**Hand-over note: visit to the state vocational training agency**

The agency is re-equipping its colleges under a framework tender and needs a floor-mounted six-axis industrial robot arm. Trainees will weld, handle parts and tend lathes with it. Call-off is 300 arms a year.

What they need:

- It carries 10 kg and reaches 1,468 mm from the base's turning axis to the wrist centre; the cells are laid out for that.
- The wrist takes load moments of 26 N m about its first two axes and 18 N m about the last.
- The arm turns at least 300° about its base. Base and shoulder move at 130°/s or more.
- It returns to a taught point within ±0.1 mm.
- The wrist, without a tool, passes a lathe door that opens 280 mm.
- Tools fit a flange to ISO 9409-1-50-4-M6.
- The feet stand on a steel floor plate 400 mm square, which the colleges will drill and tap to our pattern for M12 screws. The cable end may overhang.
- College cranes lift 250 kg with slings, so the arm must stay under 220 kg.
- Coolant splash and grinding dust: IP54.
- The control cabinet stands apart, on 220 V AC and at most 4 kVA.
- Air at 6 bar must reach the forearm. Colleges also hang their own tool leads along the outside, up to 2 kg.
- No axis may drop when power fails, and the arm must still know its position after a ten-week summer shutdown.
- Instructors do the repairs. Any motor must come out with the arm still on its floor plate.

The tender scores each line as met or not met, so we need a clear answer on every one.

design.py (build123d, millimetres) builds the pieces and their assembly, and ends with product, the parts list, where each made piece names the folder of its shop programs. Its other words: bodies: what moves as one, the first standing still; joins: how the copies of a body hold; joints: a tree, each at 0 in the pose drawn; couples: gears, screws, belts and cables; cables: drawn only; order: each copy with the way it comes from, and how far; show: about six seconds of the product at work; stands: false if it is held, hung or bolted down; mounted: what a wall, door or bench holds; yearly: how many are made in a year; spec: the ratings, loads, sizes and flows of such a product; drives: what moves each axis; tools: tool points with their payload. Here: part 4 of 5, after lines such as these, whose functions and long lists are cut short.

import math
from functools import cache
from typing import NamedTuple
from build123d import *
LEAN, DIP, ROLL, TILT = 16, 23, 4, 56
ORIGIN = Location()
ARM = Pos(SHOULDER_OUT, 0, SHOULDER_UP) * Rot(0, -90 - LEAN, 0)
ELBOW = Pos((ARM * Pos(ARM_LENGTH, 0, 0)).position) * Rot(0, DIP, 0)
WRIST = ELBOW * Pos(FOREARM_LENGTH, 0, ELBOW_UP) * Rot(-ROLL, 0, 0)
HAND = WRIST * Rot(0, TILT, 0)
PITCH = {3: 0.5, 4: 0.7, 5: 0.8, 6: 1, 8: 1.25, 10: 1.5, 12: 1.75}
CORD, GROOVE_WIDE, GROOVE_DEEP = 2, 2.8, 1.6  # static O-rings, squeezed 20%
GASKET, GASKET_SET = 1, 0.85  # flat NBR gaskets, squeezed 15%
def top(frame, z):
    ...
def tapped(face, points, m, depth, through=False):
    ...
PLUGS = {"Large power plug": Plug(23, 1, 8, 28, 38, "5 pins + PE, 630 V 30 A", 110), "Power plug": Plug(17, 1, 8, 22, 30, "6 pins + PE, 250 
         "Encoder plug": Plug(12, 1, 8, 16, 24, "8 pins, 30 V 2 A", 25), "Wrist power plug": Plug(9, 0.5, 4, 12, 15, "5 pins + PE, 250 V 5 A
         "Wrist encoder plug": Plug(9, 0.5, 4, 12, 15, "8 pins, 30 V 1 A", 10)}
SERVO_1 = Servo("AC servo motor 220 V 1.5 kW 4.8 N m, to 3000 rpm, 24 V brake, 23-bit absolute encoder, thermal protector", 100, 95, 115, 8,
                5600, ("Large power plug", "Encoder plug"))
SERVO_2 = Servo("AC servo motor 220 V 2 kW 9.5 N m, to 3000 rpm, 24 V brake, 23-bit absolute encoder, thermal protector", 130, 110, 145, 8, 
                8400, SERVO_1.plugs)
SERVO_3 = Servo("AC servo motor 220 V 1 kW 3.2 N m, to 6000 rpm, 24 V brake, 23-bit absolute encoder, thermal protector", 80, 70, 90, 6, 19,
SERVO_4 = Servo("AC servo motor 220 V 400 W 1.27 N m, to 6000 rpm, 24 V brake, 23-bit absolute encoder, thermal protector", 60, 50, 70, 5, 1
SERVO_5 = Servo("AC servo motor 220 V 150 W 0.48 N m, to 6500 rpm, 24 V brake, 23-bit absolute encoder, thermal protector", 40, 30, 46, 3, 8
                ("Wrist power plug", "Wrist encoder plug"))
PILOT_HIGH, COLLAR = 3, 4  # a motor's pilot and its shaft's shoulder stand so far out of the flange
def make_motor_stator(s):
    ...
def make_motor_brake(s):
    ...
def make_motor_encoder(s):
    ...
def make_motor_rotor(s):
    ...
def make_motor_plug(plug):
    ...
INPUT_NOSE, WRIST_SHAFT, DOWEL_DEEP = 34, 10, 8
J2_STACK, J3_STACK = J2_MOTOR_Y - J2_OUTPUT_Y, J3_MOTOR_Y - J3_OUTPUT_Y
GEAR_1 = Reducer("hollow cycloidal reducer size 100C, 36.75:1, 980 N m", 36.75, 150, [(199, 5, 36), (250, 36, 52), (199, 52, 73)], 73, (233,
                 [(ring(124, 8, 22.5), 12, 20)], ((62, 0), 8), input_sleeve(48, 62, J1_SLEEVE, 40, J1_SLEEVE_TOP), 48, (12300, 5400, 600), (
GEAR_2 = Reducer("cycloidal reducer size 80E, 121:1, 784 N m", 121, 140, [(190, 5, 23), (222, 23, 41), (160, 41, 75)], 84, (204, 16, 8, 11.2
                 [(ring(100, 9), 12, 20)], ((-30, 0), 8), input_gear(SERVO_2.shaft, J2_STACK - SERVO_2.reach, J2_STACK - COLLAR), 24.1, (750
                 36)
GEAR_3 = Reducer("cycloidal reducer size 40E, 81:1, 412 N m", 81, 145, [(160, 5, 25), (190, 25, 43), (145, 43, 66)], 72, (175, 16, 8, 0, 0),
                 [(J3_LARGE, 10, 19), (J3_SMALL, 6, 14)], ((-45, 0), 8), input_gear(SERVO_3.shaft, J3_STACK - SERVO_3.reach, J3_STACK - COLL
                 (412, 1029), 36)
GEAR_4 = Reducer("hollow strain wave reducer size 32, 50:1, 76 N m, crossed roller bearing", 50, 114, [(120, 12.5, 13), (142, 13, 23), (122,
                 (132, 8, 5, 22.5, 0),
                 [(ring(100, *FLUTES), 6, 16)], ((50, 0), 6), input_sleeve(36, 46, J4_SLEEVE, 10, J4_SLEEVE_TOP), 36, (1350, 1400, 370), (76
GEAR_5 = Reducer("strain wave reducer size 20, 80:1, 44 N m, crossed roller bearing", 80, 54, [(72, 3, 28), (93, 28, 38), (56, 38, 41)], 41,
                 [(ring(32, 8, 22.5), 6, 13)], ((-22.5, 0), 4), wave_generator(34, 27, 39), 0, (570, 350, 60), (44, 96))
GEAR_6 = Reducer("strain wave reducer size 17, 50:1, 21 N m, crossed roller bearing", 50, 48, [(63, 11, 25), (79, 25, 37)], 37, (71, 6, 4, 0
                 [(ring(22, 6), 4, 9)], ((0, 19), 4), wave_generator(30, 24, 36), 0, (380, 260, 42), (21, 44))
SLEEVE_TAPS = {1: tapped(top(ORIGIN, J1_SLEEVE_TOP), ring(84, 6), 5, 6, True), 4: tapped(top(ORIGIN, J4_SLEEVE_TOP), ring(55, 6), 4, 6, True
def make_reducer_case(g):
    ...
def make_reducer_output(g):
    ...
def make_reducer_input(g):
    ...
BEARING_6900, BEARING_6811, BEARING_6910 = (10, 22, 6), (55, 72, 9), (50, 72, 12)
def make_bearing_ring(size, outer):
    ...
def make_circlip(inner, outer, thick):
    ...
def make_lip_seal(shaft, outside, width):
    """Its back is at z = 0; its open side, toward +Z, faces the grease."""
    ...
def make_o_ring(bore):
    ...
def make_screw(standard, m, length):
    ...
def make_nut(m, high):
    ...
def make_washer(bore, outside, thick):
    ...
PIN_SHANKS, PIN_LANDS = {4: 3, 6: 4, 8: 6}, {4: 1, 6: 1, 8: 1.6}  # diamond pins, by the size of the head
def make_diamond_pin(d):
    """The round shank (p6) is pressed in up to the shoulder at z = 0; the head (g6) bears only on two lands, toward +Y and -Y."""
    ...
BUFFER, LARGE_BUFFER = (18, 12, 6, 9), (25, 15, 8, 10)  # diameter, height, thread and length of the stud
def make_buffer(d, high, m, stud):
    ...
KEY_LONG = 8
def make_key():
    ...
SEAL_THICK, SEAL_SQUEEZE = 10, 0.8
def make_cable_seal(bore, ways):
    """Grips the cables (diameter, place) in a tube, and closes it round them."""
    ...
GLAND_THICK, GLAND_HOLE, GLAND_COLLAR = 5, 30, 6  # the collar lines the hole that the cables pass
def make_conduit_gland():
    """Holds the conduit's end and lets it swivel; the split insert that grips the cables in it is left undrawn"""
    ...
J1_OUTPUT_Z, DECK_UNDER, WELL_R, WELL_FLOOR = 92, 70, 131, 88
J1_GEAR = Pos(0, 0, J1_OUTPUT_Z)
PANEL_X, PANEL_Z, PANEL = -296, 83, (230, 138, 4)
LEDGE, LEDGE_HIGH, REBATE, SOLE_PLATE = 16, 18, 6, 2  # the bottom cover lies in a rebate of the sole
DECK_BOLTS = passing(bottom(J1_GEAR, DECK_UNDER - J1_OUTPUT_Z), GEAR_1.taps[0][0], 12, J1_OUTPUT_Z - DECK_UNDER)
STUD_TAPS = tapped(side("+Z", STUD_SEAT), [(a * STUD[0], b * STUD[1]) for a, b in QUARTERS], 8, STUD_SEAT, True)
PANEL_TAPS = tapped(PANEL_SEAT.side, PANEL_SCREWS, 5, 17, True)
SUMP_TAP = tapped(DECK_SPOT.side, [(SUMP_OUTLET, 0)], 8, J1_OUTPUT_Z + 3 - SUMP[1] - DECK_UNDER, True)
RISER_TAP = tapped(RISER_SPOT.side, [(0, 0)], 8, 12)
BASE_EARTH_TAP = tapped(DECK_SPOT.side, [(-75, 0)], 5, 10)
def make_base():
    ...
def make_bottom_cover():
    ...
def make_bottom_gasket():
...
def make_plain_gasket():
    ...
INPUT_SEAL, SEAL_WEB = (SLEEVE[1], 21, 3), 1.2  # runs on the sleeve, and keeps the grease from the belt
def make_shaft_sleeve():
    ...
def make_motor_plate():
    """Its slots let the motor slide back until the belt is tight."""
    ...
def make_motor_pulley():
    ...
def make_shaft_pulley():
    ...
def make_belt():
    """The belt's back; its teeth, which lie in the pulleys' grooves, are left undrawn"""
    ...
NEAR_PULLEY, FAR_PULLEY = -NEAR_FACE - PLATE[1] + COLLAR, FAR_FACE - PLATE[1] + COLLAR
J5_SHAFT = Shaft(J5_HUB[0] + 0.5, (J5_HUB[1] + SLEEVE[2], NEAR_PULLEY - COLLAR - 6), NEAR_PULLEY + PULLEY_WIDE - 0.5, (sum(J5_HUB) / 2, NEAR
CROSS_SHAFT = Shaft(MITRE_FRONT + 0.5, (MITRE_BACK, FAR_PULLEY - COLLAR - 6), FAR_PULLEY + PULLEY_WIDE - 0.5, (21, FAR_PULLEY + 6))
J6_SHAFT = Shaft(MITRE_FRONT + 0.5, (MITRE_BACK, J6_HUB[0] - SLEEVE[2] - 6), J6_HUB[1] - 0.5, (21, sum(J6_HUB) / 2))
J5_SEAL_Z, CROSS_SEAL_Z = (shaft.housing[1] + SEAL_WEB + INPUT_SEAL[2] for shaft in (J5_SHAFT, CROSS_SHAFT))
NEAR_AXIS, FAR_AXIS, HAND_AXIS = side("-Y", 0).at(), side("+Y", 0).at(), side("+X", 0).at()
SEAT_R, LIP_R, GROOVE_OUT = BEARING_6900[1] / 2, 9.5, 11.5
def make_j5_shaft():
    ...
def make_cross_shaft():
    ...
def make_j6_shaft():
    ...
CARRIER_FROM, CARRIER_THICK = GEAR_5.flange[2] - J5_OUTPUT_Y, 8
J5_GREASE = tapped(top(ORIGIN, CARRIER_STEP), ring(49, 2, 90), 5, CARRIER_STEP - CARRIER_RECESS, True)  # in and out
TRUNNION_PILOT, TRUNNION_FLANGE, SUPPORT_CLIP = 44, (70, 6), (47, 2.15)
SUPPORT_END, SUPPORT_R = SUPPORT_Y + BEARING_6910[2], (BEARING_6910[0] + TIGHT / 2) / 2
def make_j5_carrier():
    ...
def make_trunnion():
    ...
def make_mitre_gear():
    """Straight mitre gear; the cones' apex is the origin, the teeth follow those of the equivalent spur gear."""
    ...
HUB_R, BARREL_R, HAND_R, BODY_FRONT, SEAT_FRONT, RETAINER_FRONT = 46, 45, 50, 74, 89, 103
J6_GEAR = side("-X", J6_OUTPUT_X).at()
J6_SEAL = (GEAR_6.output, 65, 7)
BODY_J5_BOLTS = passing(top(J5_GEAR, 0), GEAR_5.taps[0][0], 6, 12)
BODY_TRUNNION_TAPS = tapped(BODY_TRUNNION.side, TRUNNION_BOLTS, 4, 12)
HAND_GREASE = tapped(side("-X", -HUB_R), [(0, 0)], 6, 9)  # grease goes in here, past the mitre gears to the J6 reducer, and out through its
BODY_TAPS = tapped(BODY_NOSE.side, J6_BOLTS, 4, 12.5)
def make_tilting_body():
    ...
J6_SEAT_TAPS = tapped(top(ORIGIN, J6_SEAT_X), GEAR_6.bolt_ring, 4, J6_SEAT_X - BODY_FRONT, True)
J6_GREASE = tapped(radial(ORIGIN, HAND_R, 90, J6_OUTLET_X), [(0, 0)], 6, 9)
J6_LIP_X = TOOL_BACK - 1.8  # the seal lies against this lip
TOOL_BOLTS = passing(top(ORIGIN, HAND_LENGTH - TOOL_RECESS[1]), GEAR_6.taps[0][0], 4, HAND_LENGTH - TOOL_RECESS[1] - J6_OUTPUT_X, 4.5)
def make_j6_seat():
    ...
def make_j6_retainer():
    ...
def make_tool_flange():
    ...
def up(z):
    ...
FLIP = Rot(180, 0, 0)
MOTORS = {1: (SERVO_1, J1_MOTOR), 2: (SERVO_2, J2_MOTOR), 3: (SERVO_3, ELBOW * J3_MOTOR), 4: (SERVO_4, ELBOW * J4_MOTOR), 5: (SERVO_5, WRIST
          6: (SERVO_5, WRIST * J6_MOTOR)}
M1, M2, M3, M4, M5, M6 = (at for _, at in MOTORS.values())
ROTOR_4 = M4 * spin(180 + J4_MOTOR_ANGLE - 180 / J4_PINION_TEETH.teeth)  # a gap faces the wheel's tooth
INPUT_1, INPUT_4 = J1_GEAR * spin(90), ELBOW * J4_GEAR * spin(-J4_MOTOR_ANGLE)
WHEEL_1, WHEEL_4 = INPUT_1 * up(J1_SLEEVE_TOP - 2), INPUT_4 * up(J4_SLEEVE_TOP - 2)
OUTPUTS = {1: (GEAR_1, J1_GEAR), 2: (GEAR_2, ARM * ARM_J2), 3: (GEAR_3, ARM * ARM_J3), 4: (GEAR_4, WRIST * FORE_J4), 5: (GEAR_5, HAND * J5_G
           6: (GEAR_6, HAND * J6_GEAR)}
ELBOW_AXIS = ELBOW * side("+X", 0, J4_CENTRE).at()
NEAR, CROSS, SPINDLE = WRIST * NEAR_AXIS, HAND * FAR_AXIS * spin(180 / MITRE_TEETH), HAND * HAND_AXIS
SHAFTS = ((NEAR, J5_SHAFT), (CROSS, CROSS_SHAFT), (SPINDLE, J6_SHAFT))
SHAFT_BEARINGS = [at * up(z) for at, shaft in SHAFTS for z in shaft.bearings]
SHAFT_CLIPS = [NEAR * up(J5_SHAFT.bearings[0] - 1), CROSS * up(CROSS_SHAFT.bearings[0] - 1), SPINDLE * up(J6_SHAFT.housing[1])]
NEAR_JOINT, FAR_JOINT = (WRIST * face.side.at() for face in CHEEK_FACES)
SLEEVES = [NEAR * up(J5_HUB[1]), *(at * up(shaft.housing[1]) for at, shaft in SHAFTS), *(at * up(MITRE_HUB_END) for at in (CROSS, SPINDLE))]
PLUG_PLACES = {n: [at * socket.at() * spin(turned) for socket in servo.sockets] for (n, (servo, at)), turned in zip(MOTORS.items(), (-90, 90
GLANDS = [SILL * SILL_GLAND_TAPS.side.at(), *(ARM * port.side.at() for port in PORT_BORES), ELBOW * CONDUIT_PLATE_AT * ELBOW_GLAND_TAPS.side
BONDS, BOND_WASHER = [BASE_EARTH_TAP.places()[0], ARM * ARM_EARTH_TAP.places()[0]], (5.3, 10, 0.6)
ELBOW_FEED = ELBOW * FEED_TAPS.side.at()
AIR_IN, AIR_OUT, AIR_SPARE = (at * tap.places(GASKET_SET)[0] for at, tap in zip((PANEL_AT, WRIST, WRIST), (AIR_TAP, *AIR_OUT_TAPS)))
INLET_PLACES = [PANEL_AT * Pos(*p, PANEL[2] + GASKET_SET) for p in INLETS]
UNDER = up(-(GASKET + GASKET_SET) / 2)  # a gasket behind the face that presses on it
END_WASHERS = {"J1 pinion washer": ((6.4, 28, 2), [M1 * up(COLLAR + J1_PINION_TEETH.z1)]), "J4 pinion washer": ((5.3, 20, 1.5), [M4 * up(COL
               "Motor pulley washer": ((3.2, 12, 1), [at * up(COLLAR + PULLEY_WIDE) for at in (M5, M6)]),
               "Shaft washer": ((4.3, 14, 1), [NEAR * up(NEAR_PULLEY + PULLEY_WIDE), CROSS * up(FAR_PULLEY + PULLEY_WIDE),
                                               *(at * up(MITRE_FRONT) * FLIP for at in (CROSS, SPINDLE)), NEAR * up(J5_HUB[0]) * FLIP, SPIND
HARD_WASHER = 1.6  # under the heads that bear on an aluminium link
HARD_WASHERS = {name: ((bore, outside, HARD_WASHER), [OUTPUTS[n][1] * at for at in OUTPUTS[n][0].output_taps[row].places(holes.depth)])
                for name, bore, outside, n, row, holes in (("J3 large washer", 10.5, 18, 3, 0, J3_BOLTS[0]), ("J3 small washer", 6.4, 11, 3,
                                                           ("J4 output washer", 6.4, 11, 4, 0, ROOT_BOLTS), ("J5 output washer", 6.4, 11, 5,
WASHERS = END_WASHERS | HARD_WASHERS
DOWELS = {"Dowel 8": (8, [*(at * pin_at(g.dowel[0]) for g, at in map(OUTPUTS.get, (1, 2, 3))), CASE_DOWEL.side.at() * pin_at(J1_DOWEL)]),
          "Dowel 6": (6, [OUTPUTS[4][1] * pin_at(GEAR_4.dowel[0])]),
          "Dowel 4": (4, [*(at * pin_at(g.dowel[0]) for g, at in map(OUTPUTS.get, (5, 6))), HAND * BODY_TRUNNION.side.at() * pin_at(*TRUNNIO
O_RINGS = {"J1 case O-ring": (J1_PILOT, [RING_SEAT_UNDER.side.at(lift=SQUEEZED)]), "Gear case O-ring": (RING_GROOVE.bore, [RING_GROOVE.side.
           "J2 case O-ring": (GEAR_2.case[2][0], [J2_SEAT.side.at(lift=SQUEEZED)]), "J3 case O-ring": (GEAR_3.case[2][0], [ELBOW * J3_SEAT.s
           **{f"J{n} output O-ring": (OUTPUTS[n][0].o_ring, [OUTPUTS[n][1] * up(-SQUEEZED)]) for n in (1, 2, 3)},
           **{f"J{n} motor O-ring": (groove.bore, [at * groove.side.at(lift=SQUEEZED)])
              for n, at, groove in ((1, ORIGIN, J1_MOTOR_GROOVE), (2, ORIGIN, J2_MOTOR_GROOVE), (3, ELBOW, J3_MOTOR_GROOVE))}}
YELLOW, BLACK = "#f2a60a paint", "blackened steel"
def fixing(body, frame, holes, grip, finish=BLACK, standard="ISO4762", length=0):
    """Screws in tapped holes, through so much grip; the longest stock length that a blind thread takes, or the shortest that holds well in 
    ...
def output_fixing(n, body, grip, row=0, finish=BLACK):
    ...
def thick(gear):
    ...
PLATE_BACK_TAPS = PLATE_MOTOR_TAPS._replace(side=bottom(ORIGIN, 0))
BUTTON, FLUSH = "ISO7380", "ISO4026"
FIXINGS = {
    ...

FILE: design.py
    "Panel screw": fixing("base", ORIGIN, PANEL_TAPS, GASKET_SET + PANEL[2]),
    "Inlet screw": fixing("base", PANEL_AT, INLET_TAPS, GASKET_SET + 4),
    "Earth screw": fixing("base", PANEL_AT, EARTH_TAP, 0, "brass", length=16),
    "Base earth screw": fixing("base", ORIGIN, BASE_EARTH_TAP, BOND_WASHER[2], "brass"),
    "Board screw": fixing("base", BOARD_PLACE, tapped(top(ORIGIN, 0), BOARD_HOLES.points, 3, SPACER_TAP.depth), BOARD[2], standard=BUTTON),
    "J1 output screw": output_fixing(1, "base", DECK_BOLTS.depth),
    "J1 case screw": fixing("turret", ORIGIN, RING_TAPS, thick(GEAR_1), YELLOW),
    "J1 ring screw": fixing("turret", ORIGIN, TURRET_TAPS, TURRET_LOW - RING_LOW, YELLOW),
    "J1 wheel screw": fixing("J1 input", INPUT_1, SLEEVE_TAPS[1], J1_WHEEL_HOLES.depth - J1_WHEEL_HOLES.sink[1]),
    "J1 pinion screw": fixing("J1 rotor", M1, SERVO_1.end_tap, 3, standard=BUTTON),
    "J1 motor screw": fixing("turret", ORIGIN, CASE_MOTOR_TAPS, SERVO_1.flange),
    "J1 grease plug": fixing("turret", ORIGIN, CASE_GREASE, 0, length=10),
    "Stop bolt": fixing("turret", ORIGIN, LUG_TAP, 0, YELLOW, "ISO4017", 60),
    "Side cover screw": fixing("turret", ORIGIN, BAY_TAPS, COVER_SHEET, YELLOW),
    "Top cover screw": fixing("turret", ORIGIN, LID_TAPS, LID[2], YELLOW),
    "Bracket screw": fixing("turret", ORIGIN, BRACKET_TAPS, SHEET, YELLOW),
    "Tie mount screw": fixing("turret", ORIGIN, TIE_TAP, TIE_FOOT, standard=BUTTON),
    "Conduit bracket screw": fixing("turret", ORIGIN, SILL_TAPS, GLAND_PLATE),
    "Turret gland screw": fixing("turret", SILL, SILL_GLAND_TAPS, GLAND_THICK),
    "J2 case screw": fixing("turret", ORIGIN, J2_TAPS, thick(GEAR_2), YELLOW),
    "J2 motor screw": fixing("turret", ORIGIN, J2_MOTOR_TAPS, SERVO_2.flange),
    "J2 grease plug": fixing("turret", ORIGIN, J2_GREASE, 0, length=10),
    "J2 input screw": fixing("J2 rotor", M2, SERVO_2.end_tap, INPUT_NOSE),
    "J2 output screw": output_fixing(2, "lower arm", J2_BOLTS.depth + CLAMP_RING[2]),
    "Disc bolt": fixing("lower arm", ARM, DISC_TAPS[1], DISC[1], YELLOW, "ISO4017"),
    "Disc screw": fixing("lower arm", ARM, DISC_TAPS[0], DISC[1] + SHEET, YELLOW),
    "Shoulder strap screw": fixing("lower arm", ARM * DISC_SEAT.side.at(), DISC_STRAP_TAPS, SHEET, YELLOW),
    "Hatch screw": fixing("lower arm", ARM, HATCH_TAPS, HATCH[2], YELLOW, BUTTON),
    "Elbow strap screw": fixing("lower arm", ARM, ELBOW_STRAP_TAPS, SHEET, YELLOW),
    "Arm gland screw": fixing("lower arm", ARM, ARM_GLAND_TAPS, GLAND_THICK),
    "Arm earth screw": fixing("lower arm", ARM, ARM_EARTH_TAP, BOND_WASHER[2], "zinc steel"),
    "J3 large screw": output_fixing(3, "lower arm", J3_BOLTS[0].depth + HARD_WASHER, 0, YELLOW),
    "J3 small screw": output_fixing(3, "lower arm", J3_BOLTS[1].depth + HARD_WASHER, 1, YELLOW),
    "J3 case screw": fixing("elbow", ELBOW, J3_TAPS, thick(GEAR_3), YELLOW),
    "J3 motor screw": fixing("elbow", ELBOW, J3_MOTOR_TAPS, SERVO_3.flange),
    "J3 grease plug": fixing("elbow", ELBOW, J3_GREASE, 0, length=10),
    "J3 input screw": fixing("J3 rotor", M3, SERVO_3.end_tap, INPUT_NOSE),
    "J4 motor screw": fixing("elbow", ELBOW, J4_MOTOR_TAPS, SERVO_4.flange),
    "J4 pinion screw": fixing("J4 rotor", M4, SERVO_4.end_tap, 2.5, standard=BUTTON),
    "J4 wheel screw": fixing("J4 input", INPUT_4, SLEEVE_TAPS[4], J4_WHEEL_HOLES.depth - J4_WHEEL_HOLES.sink[1]),
    "J4 ring screw": fixing("elbow", ELBOW, J4_TAPS, J4_RING_HOLES.depth + thick(GEAR_4), YELLOW),
    "Zero block screw": fixing("elbow", ELBOW_AXIS, MARK_TAPS, MARK[2] - MARK_HOLES.sink[1], YELLOW),
    "Elbow lid screw": fixing("elbow", ELBOW, ELBOW_LID_TAPS, ELBOW_LID_HOLES.depth - ELBOW_LID_HOLES.sink[1], YELLOW),
    "Elbow junction screw": fixing("elbow", ELBOW, FEED_TAPS, 3, standard=BUTTON),
    "Conduit plate screw": fixing("elbow", ELBOW, J4_PAD_TAPS, GLAND_PLATE),
    "Elbow gland screw": fixing("elbow", ELBOW * CONDUIT_PLATE_AT, ELBOW_GLAND_TAPS, GLAND_THICK),
    "J4 inlet plug": fixing("elbow", ELBOW, J4_GREASE[0], 0, YELLOW, FLUSH, 6),
    "J4 outlet plug": fixing("elbow", ELBOW, J4_GREASE[1], 0, YELLOW, FLUSH, 6),
    "J4 output screw": output_fixing(4, "forearm", ROOT_BOLTS.depth + HARD_WASHER, 0, YELLOW),
    "Air plug": fixing("forearm", WRIST, AIR_OUT_TAPS[1], GASKET_SET, YELLOW, length=10),
    "J5 case screw": fixing("forearm", WRIST, J5_TAPS, thick(GEAR_5) + CARRIER_THICK),
    "J5 grease plug": fixing("forearm", NEAR, J5_GREASE, 0, length=6),
    "J5 output screw": output_fixing(5, "tilting body", BODY_J5_BOLTS.depth + HARD_WASHER),
    "J5 motor screw": fixing("forearm", M5, PLATE_BACK_TAPS, SERVO_5.flange),
    "J6 motor screw": fixing("forearm", M6, PLATE_BACK_TAPS, SERVO_5.flange),
    "J5 plate screw": fixing("forearm", WRIST, PLATE_TAPS[0], PLATE[1], standard=BUTTON),
    "J6 plate screw": fixing("forearm", WRIST, PLATE_TAPS[1], PLATE[1], standard=BUTTON),
    "J5 rotor screw": fixing("J5 rotor", M5, SERVO_5.end_tap, 2, standard=BUTTON),
    "J6 rotor screw": fixing("J6 rotor", M6, SERVO_5.end_tap, 2, standard=BUTTON),
    "J5 pulley screw": fixing("J5 input", NEAR, J5_SHAFT.holes[1], 1.5, standard=BUTTON),
    "J5 generator screw": fixing("J5 input", NEAR, J5_SHAFT.holes[0], 1.5, standard=BUTTON),
    "J6 generator screw": fixing("J6 input", SPINDLE, J6_SHAFT.holes[1], 1.5, standard=BUTTON),
    "J6 pulley screw": fixing("cross shaft", CROSS, CROSS_SHAFT.holes[1], 1.5, standard=BUTTON),
    "Cross mitre screw": fixing("cross shaft", CROSS, CROSS_SHAFT.holes[0], 1.5, standard=BUTTON),
    "J6 mitre screw": fixing("J6 input", SPINDLE, J6_SHAFT.holes[0], 1.5, standard=BUTTON),
    "Lobed cover screw": fixing("forearm", WRIST, COVER_TAPS[0], GASKET_SET + COVER_FLANGE - COVER_HOLES[0].sink[1], YELLOW),
    "Plain cover screw": fixing("forearm", WRIST, COVER_TAPS[1], GASKET_SET + COVER_FLANGE - COVER_HOLES[1].sink[1], YELLOW),
    "Trunnion screw": fixing("tilting body", HAND, BODY_TRUNNION_TAPS, TRUNNION_FLANGE[1]),
    "J6 case screw": fixing("tilting body", SPINDLE, J6_SEAT_TAPS, thick(GEAR_6)),
    "J6 ring screw": fixing("tilting body", HAND, BODY_TAPS, RETAINER_FRONT - BODY_FRONT, YELLOW),
    "J6 inlet plug": fixing("tilting body", HAND, HAND_GREASE, 0, YELLOW, FLUSH, 6),
    "J6 outlet plug": fixing("tilting body", SPINDLE, J6_GREASE, 0, YELLOW, FLUSH, 6),
    "J6 output screw": output_fixing(6, "flange", TOOL_BOLTS.depth - TOOL_BOLTS.sink[1]),
}


def screws(name):
    f = FIXINGS[name]
    return [at * make_screw(f.standard, f.m, f.length) for at in f.places]


def washers(name):
    return [at * make_washer(*WASHERS[name][0]) for at in WASHERS[name][1]]


def motor_plugs(name):
    return [at * make_motor_plug(PLUGS[name]) for n, (servo, _) in MOTORS.items() for kind, at in zip(servo.plugs, PLUG_PLACES[n]) if kind == name]


def dowels(name):
    return [at * make_diamond_pin(DOWELS[name][0]) for at in DOWELS[name][1]]


def o_rings(name):
    return [at * make_o_ring(O_RINGS[name][0]) for at in O_RINGS[name][1]]


def copies(piece, *places):
    return [at * piece for at in places]


if __name__ == "__main__":
    assembly = Compound(children=[
        make_base(),  # Base-1
        STOP_BAR_AT * make_stop_bar(),  # Stop bar-1
        *copies(make_stop_cushion(), *CUSHION_PLACES),  # Stop cushion
        GAUGE_BLOCK_AT * make_gauge_block(),  # Gauge block-1
        *copies(make_washer(8.4, 16, 1.6), *STUD_TAPS.places()),  # Stud washer
        *copies(make_nut(8, 6.8), *STUD_TAPS.places(1.6)),  # Stud nut
        up(REBATE - (GASKET + GASKET_SET) / 2) * make_bottom_gasket(),  # Bottom gasket-1
        up(REBATE - GASKET_SET - SOLE_PLATE) * make_bottom_cover(),  # Bottom cover-1
        PANEL_AT * UNDER * make_panel_gasket(),  # Panel gasket-1
        PANEL_AT * make_connector_panel(),  # Connector panel-1
        INLET_PLACES[0] * UNDER * make_inlet_gasket(0),  # Power inlet gasket-1
        INLET_PLACES[1] * UNDER * make_inlet_gasket(1),  # Inlet gasket-1
        INLET_PLACES[0] * make_inlet(0),  # Power inlet-1
        INLET_PLACES[1] * make_inlet(1),  # Encoder inlet-1
        *copies(make_washer(*BOND_WASHER), *BONDS),  # Bond washer
        *copies(make_grease_union(), *SUMP_TAP.places(), *RISER_TAP.places()),  # Grease union
        PANEL_AT * EARTH_TAP.places(-PANEL[2] - 0.7)[0] * make_washer(6.4, 11, 0.7),  # Earth washer-1
        PANEL_AT * EARTH_TAP.places(-PANEL[2] - 0.7 - 5.2)[0] * make_nut(6, 5.2),  # Earth nut-1
        AIR_IN * up(-GASKET_SET - PANEL[2] - 4) * make_nut(8, 4),  # Union nut-1
        *copies(make_washer(8, 13, GASKET), *(at * UNDER for at in (AIR_IN, AIR_OUT, AIR_SPARE))),  # Sealing washer
        *copies(make_air_union(), AIR_IN, AIR_OUT),  # Air union
        *copies(make_spacer(), *(BOARD_PLACE * Pos(*p, -SPACER) for p in BOARD_HOLES.points)),  # Board spacer
        BOARD_PLACE * make_battery_board(),  # Battery board-1
        make_j1_cable_tube(),  # J1 cable tube-1
        up(J1_TUBE_TOP) * make_bell_mouth(),  # Bell mouth-1
        up(DECK_UNDER - 2) * make_cable_seal(J1_TUBE_BORE, WAIST_WAYS),  # J1 cable seal-1
        J1_GEAR * make_reducer_output(GEAR_1),  # J1 reducer output-1
        J1_GEAR * make_reducer_case(GEAR_1),  # J1 reducer case-1
        INPUT_1 * make_reducer_input(GEAR_1),  # J1 reducer input-1
        WHEEL_1 * make_j1_wheel(),  # J1 wheel-1
        WHEEL_1 * up(J1_HUB) * make_bearing_ring(BEARING_6811, False),  # Wheel bearing inner-1
        WHEEL_1 * up(J1_HUB) * make_bearing_ring(BEARING_6811, True),  # Wheel bearing outer-1
        make_j1_ring(),  # J1 ring-1
        make_j1_gear_case(),  # J1 gear case-1
        up(J1_MOTOR_Z) * FLIP * make_lip_seal(*J1_SEAL),  # J1 lip seal-1
        M1 * make_motor_stator(SERVO_1),  # J1 motor stator-1
        M1 * make_motor_brake(SERVO_1),  # J1 motor brake-1
        M1 * make_motor_encoder(SERVO_1),  # J1 motor encoder-1
        M1 * make_motor_rotor(SERVO_1),  # J1 motor rotor-1
        M1 * up(COLLAR) * make_j1_pinion(),  # J1 pinion-1
        make_turret(),  # Turret-1
        SIDE_COVER_AT * make_side_cover(),  # Side cover-1
        LID_AT * make_top_cover(),  # Top cover-1
        BRACKET_AT * make_cable_bracket(),  # Cable bracket-1
        TIE_AT * make_tie_mount(),  # Tie mount-1
        TIE_AT * make_cable_tie(),  # Cable tie-1
        SILL * make_conduit_bracket(),  # Conduit bracket-1
        *copies(make_conduit_gland(), *GLANDS),  # Conduit gland
        J2_GEAR * make_reducer_case(GEAR_2),  # J2 reducer case-1
        ARM * ARM_J2 * make_reducer_output(GEAR_2),  # J2 reducer output-1
        M2 * up(J2_STACK) * FLIP * make_reducer_input(GEAR_2),  # J2 reducer input-1
        M2 * make_motor_stator(SERVO_2),  # J2 motor stator-1
        M2 * make_motor_brake(SERVO_2),  # J2 motor brake-1
        M2 * make_motor_encoder(SERVO_2),  # J2 motor encoder-1
        M2 * make_motor_rotor(SERVO_2),  # J2 motor rotor-1
        ARM * make_lower_arm(),  # Lower arm-1
        ARM * J2_BOLTS.side.frame * up(-CLAMP_RING[2]) * make_j2_clamp_ring(),  # J2 clamp ring-1
        ARM * HATCH_SEAT.side.at() * make_hatch(),  # Hatch-1
        ARM * DISC_SEAT.side.at() * make_shoulder_disc(),  # Shoulder disc-1
        ARM * SHOULDER_STRAP_AT * make_shoulder_strap(),  # Shoulder strap-1
        ARM * ELBOW_STRAP_AT * make_elbow_strap(),  # Elbow strap-1
        *copies(make_buffer(*LARGE_BUFFER), *(ARM * tap.side.at() for tap in J2_BUFFER_TAPS)),  # Large buffer
        ARM * ARM_J3 * make_reducer_output(GEAR_3),  # J3 reducer output-1
        ELBOW * J3_GEAR * make_reducer_case(GEAR_3),  # J3 reducer case-1
        M3 * up(J3_STACK) * FLIP * make_reducer_input(GEAR_3),  # J3 reducer input-1
        M3 * make_motor_stator(SERVO_3),  # J3 motor stator-1
        M3 * make_motor_brake(SERVO_3),  # J3 motor brake-1
        M3 * make_motor_encoder(SERVO_3),  # J3 motor encoder-1
        M3 * make_motor_rotor(SERVO_3),  # J3 motor rotor-1
        ELBOW * make_elbow_housing(),  # Elbow housing-1
        ELBOW * up(BOX_TOP) * make_elbow_lid(),  # Elbow lid-1
        ELBOW_FEED * make_elbow_junction(),  # Elbow junction-1
        ELBOW * CONDUIT_PLATE_AT * make_conduit_plate(),  # Conduit plate-1
        *copies(make_buffer(*BUFFER), ELBOW * BUFFER_SEAT.side.at(), ARM * BACK_BUFFER_TAP.side.at()),  # Buffer
        M4 * make_motor_stator(SERVO_4),  # J4 motor stator-1
        M4 * make_motor_brake(SERVO_4),  # J4 motor brake-1
        M4 * make_motor_encoder(SERVO_4),  # J4 motor encoder-1
        ROTOR_4 * make_motor_rotor(SERVO_4),  # J4 motor rotor-1
        ROTOR_4 * up(COLLAR) * make_j4_pinion(),  # J4 pinion-1
        *motor_plugs("Large power plug"),  # Large power plug
        *motor_plugs("Power plug"),  # Power plug
        *motor_plugs("Encoder plug"),  # Encoder plug
        WHEEL_4 * make_j4_wheel(),  # J4 wheel-1

        WHEEL_4 * up(J4_WHEEL_TEETH.z1 - J4_SEAL[2] - 1) * make_lip_seal(*J4_SEAL),  # J4 lip seal-1
        ELBOW_AXIS * make_j4_cable_tube(),  # J4 cable tube-1
        ELBOW_AXIS * up(PARTITION[0] + 1) * make_cable_seal(J4_TUBE_BORE, WRIST_WAYS),  # J4 cable seal-1
        INPUT_4 * make_reducer_input(GEAR_4),  # J4 reducer input-1
        ELBOW * J4_GEAR * make_reducer_case(GEAR_4),  # J4 reducer case-1
        WRIST * FORE_J4 * make_reducer_output(GEAR_4),  # J4 reducer output-1
        ELBOW_AXIS * make_j4_ring(),  # J4 ring-1
        ELBOW_AXIS * MARK_TAPS.side.at() * make_zero_block(),  # Zero block-1
        WRIST * make_forearm(),  # Forearm-1
        NEAR_JOINT * up((GASKET_SET - GASKET) / 2) * make_lobed_gasket(),  # Lobed gasket-1
        NEAR_JOINT * up(GASKET_SET) * make_lobed_cover(),  # Lobed cover-1
        FAR_JOINT * up((GASKET_SET - GASKET) / 2) * make_plain_gasket(),  # Plain gasket-1
        FAR_JOINT * up(GASKET_SET) * make_plain_cover(),  # Plain cover-1
        *copies(make_motor_stator(SERVO_5), M5, M6),  # Wrist motor stator
        *copies(make_motor_brake(SERVO_5), M5, M6),  # Wrist motor brake
        *copies(make_motor_encoder(SERVO_5), M5, M6),  # Wrist motor encoder
        *copies(make_motor_rotor(SERVO_5), M5, M6),  # Wrist motor rotor
        *motor_plugs("Wrist power plug"),  # Wrist power plug
        *motor_plugs("Wrist encoder plug"),  # Wrist encoder plug
        *copies(make_motor_plate(), M5, M6),  # Motor plate
        *copies(make_motor_pulley(), M5 * up(COLLAR), M6 * up(COLLAR)),  # Motor pulley
        *copies(make_shaft_pulley(), NEAR * up(NEAR_PULLEY), CROSS * up(FAR_PULLEY)),  # Shaft pulley
        *copies(make_belt(), NEAR * up(NEAR_PULLEY + 2), WRIST * FAR_AXIS * up(FAR_PULLEY + 2)),  # Belt
        WRIST * J5_GEAR * make_reducer_case(GEAR_5),  # J5 reducer case-1
        WRIST * J5_GEAR * make_reducer_input(GEAR_5),  # J5 reducer input-1
        HAND * J5_GEAR * make_reducer_output(GEAR_5),  # J5 reducer output-1
        NEAR * make_j5_carrier(),  # J5 carrier-1
        NEAR * make_j5_shaft(),  # J5 shaft-1
        CROSS * make_cross_shaft(),  # Cross shaft-1
        SPINDLE * make_j6_shaft(),  # J6 shaft-1
        *copies(make_bearing_ring(BEARING_6900, False), *SHAFT_BEARINGS),  # Shaft bearing inner
        *copies(make_bearing_ring(BEARING_6900, True), *SHAFT_BEARINGS),  # Shaft bearing outer
        *copies(make_circlip(18.5, 2 * GROOVE_OUT, 1), *SHAFT_CLIPS),  # Bore circlip
        *copies(make_key(), *(at * up(z) for at, shaft in SHAFTS for z in shaft.keys)),  # Key
        *copies(make_shaft_sleeve(), *SLEEVES),  # Shaft sleeve
        *copies(make_lip_seal(*INPUT_SEAL), NEAR * up(J5_SEAL_Z) * FLIP, CROSS * up(CROSS_SEAL_Z) * FLIP),  # Input lip seal
        *copies(make_mitre_gear(), CROSS, SPINDLE),  # Mitre gear
        HAND * make_tilting_body(),  # Tilting body-1
        HAND * FAR_AXIS * make_trunnion(),  # Trunnion-1
        CROSS * up(SUPPORT_Y) * make_bearing_ring(BEARING_6910, False),  # Support bearing inner-1
        CROSS * up(SUPPORT_Y) * make_bearing_ring(BEARING_6910, True),  # Support bearing outer-1
        CROSS * up(SUPPORT_END) * make_circlip(SUPPORT_CLIP[0], 56, 2),  # Shaft circlip-1
        SPINDLE * make_j6_seat(),  # J6 seat-1
        HAND * J6_GEAR * make_reducer_case(GEAR_6),  # J6 reducer case-1
        HAND * J6_GEAR * make_reducer_input(GEAR_6),  # J6 reducer input-1
        HAND * J6_GEAR * make_reducer_output(GEAR_6),  # J6 reducer output-1
        SPINDLE * make_j6_retainer(),  # J6 retainer-1
        SPINDLE * up(J6_LIP_X) * FLIP * make_lip_seal(*J6_SEAL),  # J6 lip seal-1
        SPINDLE * make_tool_flange(),  # Tool flange-1
        *o_rings("J1 case O-ring"),  # J1 case O-ring
        *o_rings("Gear case O-ring"),  # Gear case O-ring
        *o_rings("J2 case O-ring"),  # J2 case O-ring
        *o_rings("J3 case O-ring"),  # J3 case O-ring
        *o_rings("J1 output O-ring"),  # J1 output O-ring
        *o_rings("J2 output O-ring"),  # J2 output O-ring
        *o_rings("J3 output O-ring"),  # J3 output O-ring
        *o_rings("J1 motor O-ring"),  # J1 motor O-ring
        *o_rings("J2 motor O-ring"),  # J2 motor O-ring
        *o_rings("J3 motor O-ring"),  # J3 motor O-ring
        *dowels("Dowel 8"),  # Dowel 8
        *dowels("Dowel 6"),  # Dowel 6
        *dowels("Dowel 4"),  # Dowel 4
        *washers("J1 pinion washer"),  # J1 pinion washer
        *washers("J4 pinion washer"),  # J4 pinion washer
        *washers("Motor pulley washer"),  # Motor pulley washer
        *washers("Shaft washer"),  # Shaft washer
        *washers("J3 large washer"),  # J3 large washer
        *washers("J3 small washer"),  # J3 small washer
        *washers("J4 output washer"),  # J4 output washer
        *washers("J5 output washer"),  # J5 output washer
        *screws("Stop bar screw"),  # Stop bar screw
        *screws("Gauge block screw"),  # Gauge block screw
        *screws("Levelling stud"),  # Levelling stud
        *screws("Drain plug"),  # Drain plug
        *screws("Deck plug"),  # Deck plug
        *screws("Bottom cover screw"),  # Bottom cover screw
        *screws("Panel screw"),  # Panel screw
        *screws("Inlet screw"),  # Inlet screw
        *screws("Earth screw"),  # Earth screw
        *screws("Base earth screw"),  # Base earth screw
        *screws("Board screw"),  # Board screw
        *screws("J1 output screw"),  # J1 output screw
        *screws("J1 case screw"),  # J1 case screw
        *screws("J1 ring screw"),  # J1 ring screw
        *screws("J1 wheel screw"),  # J1 wheel screw
        *screws("J1 pinion screw"),  # J1 pinion screw
        *screws("J1 motor screw"),  # J1 motor screw
        *screws("J1 grease plug"),  # J1 grease plug
        *screws("Stop bolt"),  # Stop bolt
        *screws("Side cover screw"),  # Side cover screw
        *screws("Top cover screw"),  # Top cover screw
        *screws("Bracket screw"),  # Bracket screw
        *screws("Tie mount screw"),  # Tie mount screw
        *screws("Conduit bracket screw"),  # Conduit bracket screw
        *screws("Turret gland screw"),  # Turret gland screw
        *screws("J2 case screw"),  # J2 case screw
        *screws("J2 motor screw"),  # J2 motor screw
        *screws("J2 grease plug"),  # J2 grease plug
        *screws("J2 input screw"),  # J2 input screw
        *screws("J2 output screw"),  # J2 output screw
        *screws("Disc bolt"),  # Disc bolt
        *screws("Disc screw"),  # Disc screw
        *screws("Shoulder strap screw"),  # Shoulder strap screw
        *screws("Hatch screw"),  # Hatch screw
        *screws("Elbow strap screw"),  # Elbow strap screw
        *screws("Arm gland screw"),  # Arm gland screw
        *screws("Arm earth screw"),  # Arm earth screw
        *screws("J3 large screw"),  # J3 large screw
        *screws("J3 small screw"),  # J3 small screw
        *screws("J3 case screw"),  # J3 case screw
        *screws("J3 motor screw"),  # J3 motor screw
        *screws("J3 grease plug"),  # J3 grease plug
        *screws("J3 input screw"),  # J3 input screw
        *screws("J4 motor screw"),  # J4 motor screw
        *screws("J4 pinion screw"),  # J4 pinion screw
        *screws("J4 wheel screw"),  # J4 wheel screw
        *screws("J4 ring screw"),  # J4 ring screw
        *screws("Zero block screw"),  # Zero block screw
        *screws("Elbow lid screw"),  # Elbow lid screw
        *screws("Elbow junction screw"),  # Elbow junction screw
        *screws("Conduit plate screw"),  # Conduit plate screw
        *screws("Elbow gland screw"),  # Elbow gland screw
        *screws("J4 inlet plug"),  # J4 inlet plug
        *screws("J4 outlet plug"),  # J4 outlet plug
        *screws("J4 output screw"),  # J4 output screw
        *screws("Air plug"),  # Air plug
        *screws("J5 case screw"),  # J5 case screw
        *screws("J5 grease plug"),  # J5 grease plug
        *screws("J5 output screw"),  # J5 output screw
        *screws("J5 motor screw"),  # J5 motor screw
        *screws("J6 motor screw"),  # J6 motor screw
        *screws("J5 plate screw"),  # J5 plate screw
        *screws("J6 plate screw"),  # J6 plate screw
        *screws("J5 rotor screw"),  # J5 rotor screw
        *screws("J6 rotor screw"),  # J6 rotor screw
        *screws("J5 pulley screw"),  # J5 pulley screw
        *screws("J5 generator screw"),  # J5 generator screw
        *screws("J6 generator screw"),  # J6 generator screw
        *screws("J6 pulley screw"),  # J6 pulley screw
        *screws("Cross mitre screw"),  # Cross mitre screw
        *screws("J6 mitre screw"),  # J6 mitre screw
        *screws("Lobed cover screw"),  # Lobed cover screw
        *screws("Plain cover screw"),  # Plain cover screw
        *screws("Trunnion screw"),  # Trunnion screw
        *screws("J6 case screw"),  # J6 case screw
        *screws("J6 ring screw"),  # J6 ring screw
        *screws("J6 inlet plug"),  # J6 inlet plug
        *screws("J6 outlet plug"),  # J6 outlet plug
        *screws("J6 output screw"),  # J6 output screw
    ])


# ================================================================ product
def named(name, count):
    return [f"{name}-{k + 1}" for k in range(count)]


def one(*names):
    return [f"{name}-1" for name in names]


def point(frame, *p):
    return [round(v, 3) for v in (frame * Pos(*p)).position]


def heading(frame, *v):
    return [round(c, 5) for c in (Location((0, 0, 0), tuple(frame.orientation)) * Pos(Vector(*v).normalized())).position]


def axis(frame, way=1):
    return heading(frame, 0, 0, way)


def made(material, finish):
    return {"material": material, "finish": finish}


GREY_IRON, DUCTILE_IRON, CAST_ALUMINIUM, BAR_ALUMINIUM = "cast iron", "ductile iron", "aluminium A356", "aluminium 6061-T6"
PLATE_STEEL, SHEET_STEEL, GEAR_STEEL, SHAFT_STEEL = "mild steel S235", "steel DC01", "case-hardening steel 16MnCr5", "alloy steel 42CrMo4"
STRONG_PLATE = "structural steel S355"
MADE = {
    "Base": {**made(GREY_IRON, YELLOW), "threads": STUD_TAPS.threads()}, "J1 gear case": made(GREY_IRON, YELLOW), "Turret": made(DUCTILE_IRON, YELLOW),
    **dict.fromkeys(("Lower arm", "Elbow housing", "Forearm", "Tilting body", "Lobed cover", "Plain cover"), made(CAST_ALUMINIUM, YELLOW)),
    **dict.fromkeys(("Gauge block", "J1 ring", "Side cover", "Top cover", "Shoulder disc"), made(PLATE_STEEL, YELLOW)),
    **dict.fromkeys(("Cable bracket", "Hatch", "Shoulder strap", "Elbow strap"), made(SHEET_STEEL, YELLOW)),
    **dict.fromkeys(("Connector panel", "Motor plate"), made(PLATE_STEEL, "zinc steel")),
    **dict.fromkeys(("Elbow lid", "Zero block", "J4 ring", "J6 seat", "J6 retainer"), made(BAR_ALUMINIUM, YELLOW)),
    **dict.fromkeys(("J5 carrier", "Motor pulley", "Shaft pulley"), made(BAR_ALUMINIUM, "aluminium")),
    **dict.fromkeys(("J1 pinion", "J4 pinion"), made(GEAR_STEEL, "steel")),
    **dict.fromkeys(("J1 wheel", "J4 wheel", "J5 shaft", "Cross shaft", "J6 shaft"), made(SHAFT_STEEL, "steel")),
    **dict.fromkeys(("J1 cable tube", "J4 cable tube", "Trunnion"), made("steel C45", "steel")),
    "Tool flange": made(SHAFT_STEEL, BLACK),
    "Stop bar": made(STRONG_PLATE, YELLOW), "J2 clamp ring": made(STRONG_PLATE, BLACK), "Bottom cover": made(SHEET_STEEL, "zinc steel"),
    **dict.fromkeys(("Lobed gasket", "Plain gasket", "Bottom gasket", "Panel gasket"), made("rubber NBR", "black rubber")),
    "Battery board": made("FR4", "green plastic"),
    **dict.fromkeys(("Conduit bracket", "Conduit plate"), made(PLATE_STEEL, YELLOW)), "Shaft sleeve": made("bearing steel 100Cr6", "steel"),
}


def bought(name, finish, material="steel", **more):
    return {"bought": name, "finish": finish, "material": material, **more}


def male(d, pitch, start, end):
    return {"male": True, "d": d, "pitch": pitch, "from": list(start), "to": list(end)}


def servo_pieces(label, s):
    sockets = [[male(p.thread, p.pitch, face.at().position, face.at(lift=p.socket).position)] for face, p in zip(s.sockets, map(PLUGS.get, s.plugs))]
    return {f"{label} motor stator": bought(s.name, "black paint", "aluminium", grams=round(0.52 * s.grams)),
            f"{label} motor rotor": bought(s.name, "steel", grams=round(0.24 * s.grams), threads=s.end_tap.threads()),
            f"{label} motor brake": bought(s.name, "black paint", grams=round(0.2 * s.grams), threads=sockets[0]),
            f"{label} motor encoder": bought(s.name, "dark grey plastic", "PBT-GF30", grams=round(0.04 * s.grams), threads=sockets[1])}


def reducer_pieces(n):
    g = OUTPUTS[n][0]
    return {f"J{n} reducer case": bought(g.name, YELLOW if n < 4 else "steel", grams=g.grams[0]),
            f"J{n} reducer output": bought(g.name, "steel", grams=g.grams[1], threads=[t for row in g.output_taps for t in row.threads()]),
            f"J{n} reducer input": bought(g.name, "steel", grams=g.grams[2], threads=SLEEVE_TAPS[n].threads() if n in SLEEVE_TAPS else [])}


def lip_seal(size):
    return bought("lip seal {} x {} x {}".format(*size), "black rubber", "rubber NBR")


BOUGHT = {
    **{name: piece for n in (1, 2, 3, 4) for name, piece in servo_pieces(f"J{n}", MOTORS[n][0]).items()}, **servo_pieces("Wrist", SERVO_5),
    **{name: piece for n in OUTPUTS for name, piece in reducer_pieces(n).items()},
    **{name: {"bought": f"{f.standard} M{f.m}x{f.length}", "finish": f.finish} for name, f in FIXINGS.items()},
    **{name: bought("wide washer {} x {} x {}".format(*size), "zinc steel") for name, (size, _) in END_WASHERS.items()},
    **{name: bought("hardened washer ISO 7092, {} x {} x {}, 300 HV".format(*size), YELLOW) for name, (size, _) in HARD_WASHERS.items()},
    **{name: bought(f"hardened diamond locating pin, head {d} g6 x {DOWEL_DEEP}, shank {PIN_SHANKS[d]} p6", "steel") for name, (d, _) in DOWELS.items()},
    **{name: {"bought": f"ORING {bore}x{CORD}", "material": "rubber NBR", "finish": "black rubber"} for name, (bore, _) in O_RINGS.items()},
    "Stud washer": {"bought": "ISO7089 M8", "finish": YELLOW}, "Stud nut": {"bought": "ISO4032 M8", "finish": YELLOW},
    "Earth washer": bought("toothed lock washer DIN 6797 A 6.4", "zinc steel"), "Bond washer": bought("toothed lock washer DIN 6797 A 5.3", "zinc steel"),
    "Earth nut": {"bought": "ISO4032 M6", "finish": "brass"}, "Union nut": {"bought": "ISO4035 M8", "finish": "brass"},
    "Power inlet": bought("heavy-duty bulkhead connector size 16B, 72 pins + PE, 250 V 10 A", "grey paint", "aluminium", grams=240),
    "Encoder inlet": bought("heavy-duty bulkhead connector size 10B, 42 sockets + PE, 50 V 5 A", "grey paint", "aluminium", grams=180),
    "Elbow junction": bought("modular bulkhead connector 250 V 16 A with air module", "black plastic", "PA6-GF30 V0", grams=90),
    **{name: bought(f"keyed angle plug M{p.thread} x {p.pitch}, {p.rating}", "nickel", "zinc", grams=p.grams,
                    threads=[{**male(p.thread, p.pitch, (0, 0, 0), (0, 0, p.socket + 0.5)), "male": False}]) for name, p in PLUGS.items()},
    "Grease union": bought("push-in union M8 with sealed thread, 8 mm hose", "brass", "brass", threads=[male(8, PITCH[8], (0, 0, 0), (0, 0, -GREASE_UNION[0]))]),
    "Air union": bought("push-in bulkhead union M8, 6 mm hose, 10 bar", YELLOW, "brass", threads=[male(8, PITCH[8], (0, 0, 0), (0, 0, -UNION_THREAD))]),
    "Sealing washer": bought(f"flat sealing washer 8 x 13 x {GASKET}", "black rubber", "rubber NBR"),
    "Inlet gasket": bought("flange gasket for a bulkhead housing size 10B", "black rubber", "rubber NBR"),
    "Power inlet gasket": bought("flange gasket for a bulkhead housing size 16B", "black rubber", "rubber NBR"),
    "Board spacer": bought("hexagon spacer M3 x 8, male and female", "brass", "brass", threads=[male(3, PITCH[3], (0, 0, 0), (0, 0, -PANEL[2])), *SPACER_TAP.threads()]),
    **{name: bought(f"polyurethane stop buffer {d} x {high} with M{m} stud", YELLOW, "TPU", threads=[male(m, PITCH[m], (0, 0, 0), (0, 0, -stud))])
       for name, (d, high, m, stud) in (("Buffer", BUFFER), ("Large buffer", LARGE_BUFFER))},
    "Stop cushion": bought("polyurethane pad {} x {} x {}, 95 Shore A".format(*CUSHION), YELLOW, "TPU"),
    "Conduit gland": bought("flanged swivel cable gland with strain relief for corrugated conduit NW 23", "black plastic", "PA6"),
    "Bell mouth": bought(f"push-on insulating bush for a {J1_SEAL[0]} mm tube", "black plastic", "PA6"),
    **{name: bought(f"split sealing insert for {len(ways)} cables, {bore} mm", "black rubber", "rubber NBR")
       for name, bore, ways in (("J1 cable seal", J1_TUBE_BORE, WAIST_WAYS), ("J4 cable seal", J4_TUBE_BORE, WRIST_WAYS))},
    "Tie mount": bought("saddle mount for cable ties, M4", "black plastic", "PA6"),
    "Cable tie": bought("cable tie 4.8 x 160", "black plastic", "PA6", flexible=True),
    "J1 lip seal": lip_seal(J1_SEAL), "J4 lip seal": lip_seal(J4_SEAL), "J6 lip seal": lip_seal(J6_SEAL), "Input lip seal": lip_seal(INPUT_SEAL),
    **{f"Shaft bearing {ring_}": {"bought": "BEARING 6900"} for ring_ in ("inner", "outer")},
    **{f"Wheel bearing {ring_}": bought("ball bearing 6811-2RS, 55 x 72 x 9", "steel", grams=42) for ring_ in ("inner", "outer")},
    **{f"Support bearing {ring_}": bought("ball bearing 6910-2RS, 50 x 72 x 12", "steel", grams=66) for ring_ in ("inner", "outer")},
    "Bore circlip": bought("circlip DIN 472 22 x 1", BLACK, "spring steel", flexible=True),
    "Shaft circlip": bought("circlip DIN 471 50 x 2", BLACK, "spring steel", flexible=True),
    "Key": bought(f"parallel key DIN 6885 A 3 x 3 x {KEY_LONG}", "steel"),
    "Belt": bought(f"timing belt HTD {BELT_LONG}-5M-{BELT_WIDE}", "black rubber", "rubber CR"),
    "Mitre gear": bought("hardened mitre gear, module 1.5, 20 teeth, bore 10", "steel"),
}


def motor(label, k=1):
    return [f"{label} motor {piece}-{k}" for piece in ("stator", "brake", "encoder")]


def reducer(n):
    return one(*(f"J{n} reducer {piece}" for piece in ("case", "output", "input")))


def bearing(k):
    return [f"Shaft bearing inner-{k}", f"Shaft bearing outer-{k}"]


def plugs(n):
    return [f"{name}-{sum(name in MOTORS[k + 1][0].plugs for k in range(n))}" for name in MOTORS[n][0].plugs]


def all_washers(*names):
    return [copy for name in names for copy in named(name, len(WASHERS[name][1]))]


BODIES = {
    "base": [],
    "turret": [*one("Turret", "J1 ring", "J1 gear case", "J1 reducer case", "Wheel bearing outer", "J1 lip seal", "Side cover", "Top cover", "Cable bracket", "Tie mount",
                    "Cable tie", "Conduit bracket", "Conduit gland", "J2 reducer case", "J1 case O-ring", "Gear case O-ring", "J2 case O-ring", "J1 motor O-ring",
                    "J2 motor O-ring"), "Dowel 8-4", *motor("J1"), *motor("J2"), *plugs(1), *plugs(2)],
    "J1 input": one("J1 reducer input", "J1 wheel", "Wheel bearing inner"),
    "J1 rotor": one("J1 motor rotor", "J1 pinion", "J1 pinion washer"),
    "J2 rotor": one("J2 motor rotor", "J2 reducer input"),
    "lower arm": [*one("Lower arm", "J2 clamp ring", "Hatch", "Shoulder disc", "Shoulder strap", "Elbow strap", "J2 reducer output", "J3 reducer output",
                       "J2 output O-ring", "J3 output O-ring"),
                  "Conduit gland-2", "Conduit gland-3", *named("Large buffer", 2), "Buffer-2", "Bond washer-2", "Dowel 8-2", "Dowel 8-3",
                  *all_washers("J3 large washer", "J3 small washer")],
    "elbow": [*one("Elbow housing", "Elbow lid", "Elbow junction", "Buffer", "J3 reducer case", "J4 reducer case", "J4 cable tube", "J4 cable seal", "J4 ring",
                   "Zero block", "J3 case O-ring", "J3 motor O-ring", "Conduit plate"), "Conduit gland-4",
              *motor("J3"), *motor("J4"), *plugs(3), *plugs(4)],
    "J3 rotor": one("J3 motor rotor", "J3 reducer input"),
    "J4 rotor": one("J4 motor rotor", "J4 pinion", "J4 pinion washer"),
    "J4 input": one("J4 reducer input", "J4 wheel", "J4 lip seal"),
    "forearm": [*one("Forearm", "J4 reducer output", "Dowel 6", "Lobed gasket", "Lobed cover", "Plain gasket", "Plain cover", "J5 reducer case", "J5 carrier",
                     "Bore circlip", "Support bearing outer", "Input lip seal"), *all_washers("J4 output washer"),
                "Air union-2", "Sealing washer-2", "Sealing washer-3", *motor("Wrist", 1), *motor("Wrist", 2), *named("Wrist power plug", 2),
                *named("Wrist encoder plug", 2), *named("Motor plate", 2), *named("Belt", 2), *named("Shaft bearing outer", 2)],
    "J5 rotor": one("Wrist motor rotor", "Motor pulley", "Motor pulley washer"),
    "J6 rotor": ["Wrist motor rotor-2", "Motor pulley-2", "Motor pulley washer-2"],
    "J5 input": [*one("J5 reducer input", "J5 shaft", "Shaft pulley", "Shaft washer"), "Shaft washer-5", *named("Shaft bearing inner", 2), *named("Key", 2),
                 *named("Shaft sleeve", 2)],
    "tilting body": [*one("Tilting body", "J5 reducer output", "Dowel 4", "Trunnion", "Support bearing inner", "Shaft circlip", "J6 seat", "J6 reducer case",
                          "J6 retainer", "J6 lip seal"),
                     *named("Shaft bearing outer", 6)[2:], "Bore circlip-2", "Bore circlip-3", "Input lip seal-2", "Dowel 4-3", *all_washers("J5 output washer")],
    "cross shaft": ["Cross shaft-1", "Mitre gear-1", "Shaft pulley-2", "Shaft washer-2", "Shaft washer-3", "Shaft bearing inner-3", "Shaft bearing inner-4", "Key-3",
                    "Key-4", "Shaft sleeve-3", "Shaft sleeve-5"],
    "J6 input": ["J6 shaft-1", "J6 reducer input-1", "Mitre gear-2", "Shaft washer-4", "Shaft bearing inner-5", "Shaft bearing inner-6", "Key-5", "Key-6",
                 "Shaft sleeve-4", "Shaft sleeve-6", "Shaft washer-6"],
    "flange": ["Tool flange-1", "J6 reducer output-1", "Dowel 4-2"],
}
for name, f in FIXINGS.items():
    BODIES[f.body] += named(name, len(f.places))

JOINS = [
    ["J1 cable tube-1", "Base-1", "press"], ["J4 cable tube-1", "Elbow housing-1", "press"],
    ["J1 lip seal-1", "J1 gear case-1", "press"], ["J4 lip seal-1", "J4 wheel-1", "press"], ["J6 lip seal-1", "J6 retainer-1", "press"],
    ["Wheel bearing inner-1", "J1 wheel-1", "press"], ["Support bearing inner-1", "Trunnion-1", "press"],
    *([f"Shaft bearing inner-{2 * k + n}", shaft, "press"] for k, shaft in enumerate(one("J5 shaft", "Cross shaft", "J6 shaft")) for n in (1, 2)),
    *([pin, seat, "press"] for pin, seat in zip([*named("Dowel 8", 4), "Dowel 6-1", *named("Dowel 4", 3)],
                                                one("Base", "Lower arm", "Lower arm", "J1 gear case", "Forearm", "Tilting body", "Tool flange", "Tilting body"))),
    ["Input lip seal-1", "J5 carrier-1", "press"], ["Input lip seal-2", "Trunnion-1", "press"], ["Bell mouth-1", "J1 cable tube-1", "press"],
    *([cushion, "Stop bar-1", "glue"] for cushion in named("Stop cushion", 2)),
    ["J1 cable seal-1", "J1 cable tube-1", "press"], ["J4 cable seal-1", "J4 cable tube-1", "press"], ["Cable tie-1", "Tie mount-1", "tie"],
]


def hinge(name, on, moves, frame, way=1, limits=None, pose=0):
    return {"name": name, "type": "hinge", "on": on, "moves": moves, "at": point(frame, 0, 0, 0), "axis": axis(frame, way),
            **({"range": [v - pose for v in limits]} if limits else {})}


# Zero, where the setting pins go in: lower arm upright, forearm J3_ZERO above level, hand in line; forward and down count positive
JOINTS = [
    hinge("J1", "base", "turret", J1_GEAR * up(30), 1, (-170, 170)),
    hinge("J2", "turret", "lower arm", J2_GEAR * up(30), 1, (-90, 140), -LEAN),
    hinge("J3", "lower arm", "elbow", ELBOW * J3_GEAR * up(30), 1, (-135, 85), DIP + LEAN + J3_ZERO),
    hinge("J4", "elbow", "forearm", ELBOW * J4_GEAR * up(25), -1, (-180, 180), -ROLL),
    hinge("J5", "forearm", "tilting body", WRIST * J5_GEAR * up(15), -1, (-130, 130), TILT),
    hinge("J6", "tilting body", "flange", HAND * J6_GEAR * up(15), -1, (-350, 350)),
    hinge("J1 input", "turret", "J1 input", WHEEL_1), hinge("J1 rotor", "turret", "J1 rotor", M1, -1),
    hinge("J2 rotor", "turret", "J2 rotor", M2, -1), hinge("J3 rotor", "elbow", "J3 rotor", M3, -1),
    hinge("J4 input", "elbow", "J4 input", WHEEL_4, -1), hinge("J4 rotor", "elbow", "J4 rotor", M4),
    hinge("J5 input", "forearm", "J5 input", NEAR * up(J5_SHAFT.bearings[1]), -1), hinge("J5 rotor", "forearm", "J5 rotor", M5, -1),
    hinge("J6 input", "tilting body", "J6 input", SPINDLE * up(J6_SHAFT.bearings[1])),
    hinge("cross shaft", "tilting body", "cross shaft", CROSS * up(CROSS_SHAFT.bearings[1])),
    hinge("J6 rotor", "forearm", "J6 rotor", M6),
]
J1_STAGE, J4_STAGE, BELT_STAGE = J1_WHEEL_TEETH.teeth / J1_PINION_TEETH.teeth, J4_WHEEL_TEETH.teeth / J4_PINION_TEETH.teeth, PULLEY_TEETH[1] / PULLEY_TEETH[0]


def through_reducer(n, follows, sign):
    return {"follows": follows, "drive": f"J{n}", "ratio": sign * OUTPUTS[n][0].ratio, "between": one(f"J{n} reducer input", f"J{n} reducer output"), "unit": True}


COUPLES = [
    through_reducer(1, "J1 input", -1), {"follows": "J1 rotor", "drive": "J1 input", "ratio": -J1_STAGE, "between": one("J1 pinion", "J1 wheel")},
    through_reducer(2, "J2 rotor", 1), through_reducer(3, "J3 rotor", -1),
    through_reducer(4, "J4 input", -1), {"follows": "J4 rotor", "drive": "J4 input", "ratio": -J4_STAGE, "between": one("J4 pinion", "J4 wheel")},
    through_reducer(5, "J5 input", -1), {"follows": "J5 rotor", "drive": "J5 input", "between": one("Motor pulley", "Shaft pulley"), "belt": "Belt-1"},
    through_reducer(6, "J6 input", -1), {"follows": "cross shaft", "drive": "J6 input", "ratio": -1, "between": named("Mitre gear", 2)},
    {"follows": "J6 rotor", "drive": "cross shaft", "between": ["Motor pulley-2", "Shaft pulley-2"], "belt": "Belt-2"},
]


def drive(n, label, k, torque, ratio, efficiency, speed, **more):
    """What the motor gives through its gearing, two and a half times as much for a moment, and never more than the reducer bears."""
    rated, peak = (round(min(times * torque * ratio * efficiency, borne)) for times, borne in zip((1, 2.5), OUTPUTS[n][0].torque))
    return {"joint": f"J{n}", "by": [f"{label} motor stator-{k}", f"{label} motor rotor-{k}"], "rated": rated, "peak": peak, "speed": speed, "brake": True, **more}


DRIVES = [
    drive(1, "J1", 1, 4.8, GEAR_1.ratio * J1_STAGE, 0.8, 148), drive(2, "J2", 1, 9.5, GEAR_2.ratio, 0.85, 148), drive(3, "J3", 1, 3.2, GEAR_3.ratio, 0.85, 247),
    drive(4, "J4", 1, 1.27, GEAR_4.ratio * J4_STAGE, 0.68, 288), drive(5, "Wrist", 1, 0.48, GEAR_5.ratio * BELT_STAGE, 0.7, 277),
    drive(6, "Wrist", 2, 0.48, GEAR_6.ratio * BELT_STAGE, 0.68, 615, **{"with": "J5"}),
]


# ---------------------------------------------------------------- cables
# The cabinet (220 V, 4 kVA, fuses, stop button, contactors, six servo drivers) is left out; its cables end at the two inlets.
# Rail            source                               volts   amps, rated and peak   reaches
# J1 phases       its servo driver                     220     9, 23                  three inlet pins a phase, a 1.5 mm2 lead, a 30 A plug
# J2 phases       its servo driver                     220     12, 30                 four inlet pins a phase, a 1.5 mm2 lead (3 s at the peak warm it by 6 K), a 30 A plug
# J3 phases       its servo driver                     220     6, 15                  two inlet pins a phase, the power trunk, a 20 A plug
# J4 to J6 phases one servo driver each                220     3, 8 and 1.5, 4        one inlet pin a phase, the power trunk
# brakes          each driver's brake output           24      3.4                    a pair in the lead of each motor; the stop button drops drivers and brakes together
# encoders        each driver's encoder input, RS-485  5       0.9                    J1 and J2: a lead each; J3 to J6: the encoder trunk
# thermal         each driver's thermal input          5       0.03                   a pair in each encoder lead, to the motor's protector
# encoder backup  battery board, through 100 ohms      3.6     0.0004                 a lead to the encoder inlet, and from there a pair in each encoder lead
# earth           power inlet                          -       -                      the panel's stud, leads on to base and lower arm, a core in each motor lead
# air             union on the panel                   6 bar   -                      a 6 mm hose to the union on the forearm
# The power inlet uses 36 + 12 of its 72 pins, the encoder inlet 36 and six screens of its 42 sockets; neither takes the other's cable.
# The trunks end on the elbow junction, where the leads of J3 to J6 begin. They are drawn through with their crimp contacts on, which then click into the inserts.
# All is robot cable for 360 degrees of twist a metre: J1 twists 0.65 m of it or more, J4 0.6 m. Ring lugs and the battery lead's plug are left undrawn
POWER, GREY, BLUE, GREEN = "black rubber", "dark grey rubber", "blue plastic", "green plastic"
BEND, BUNDLE = 3.2, 14  # a bend's radius in diameters; a bundle is bent like one cable so thick
SERVICE_LOOP = (-152, 0), (-126, 0), (-70, -90), (0, -90), (0, 0)  # lets the panel come out, still wired, when the cells are changed
EARTH_LOOP = (35, -80, 90)  # the same for the lead from the panel's stud to the base
UNDER_DECK = *((x, y, 25) for x, y in SERVICE_LOOP), (0, 0, DECK_UNDER - 2 + SEAL_THICK)
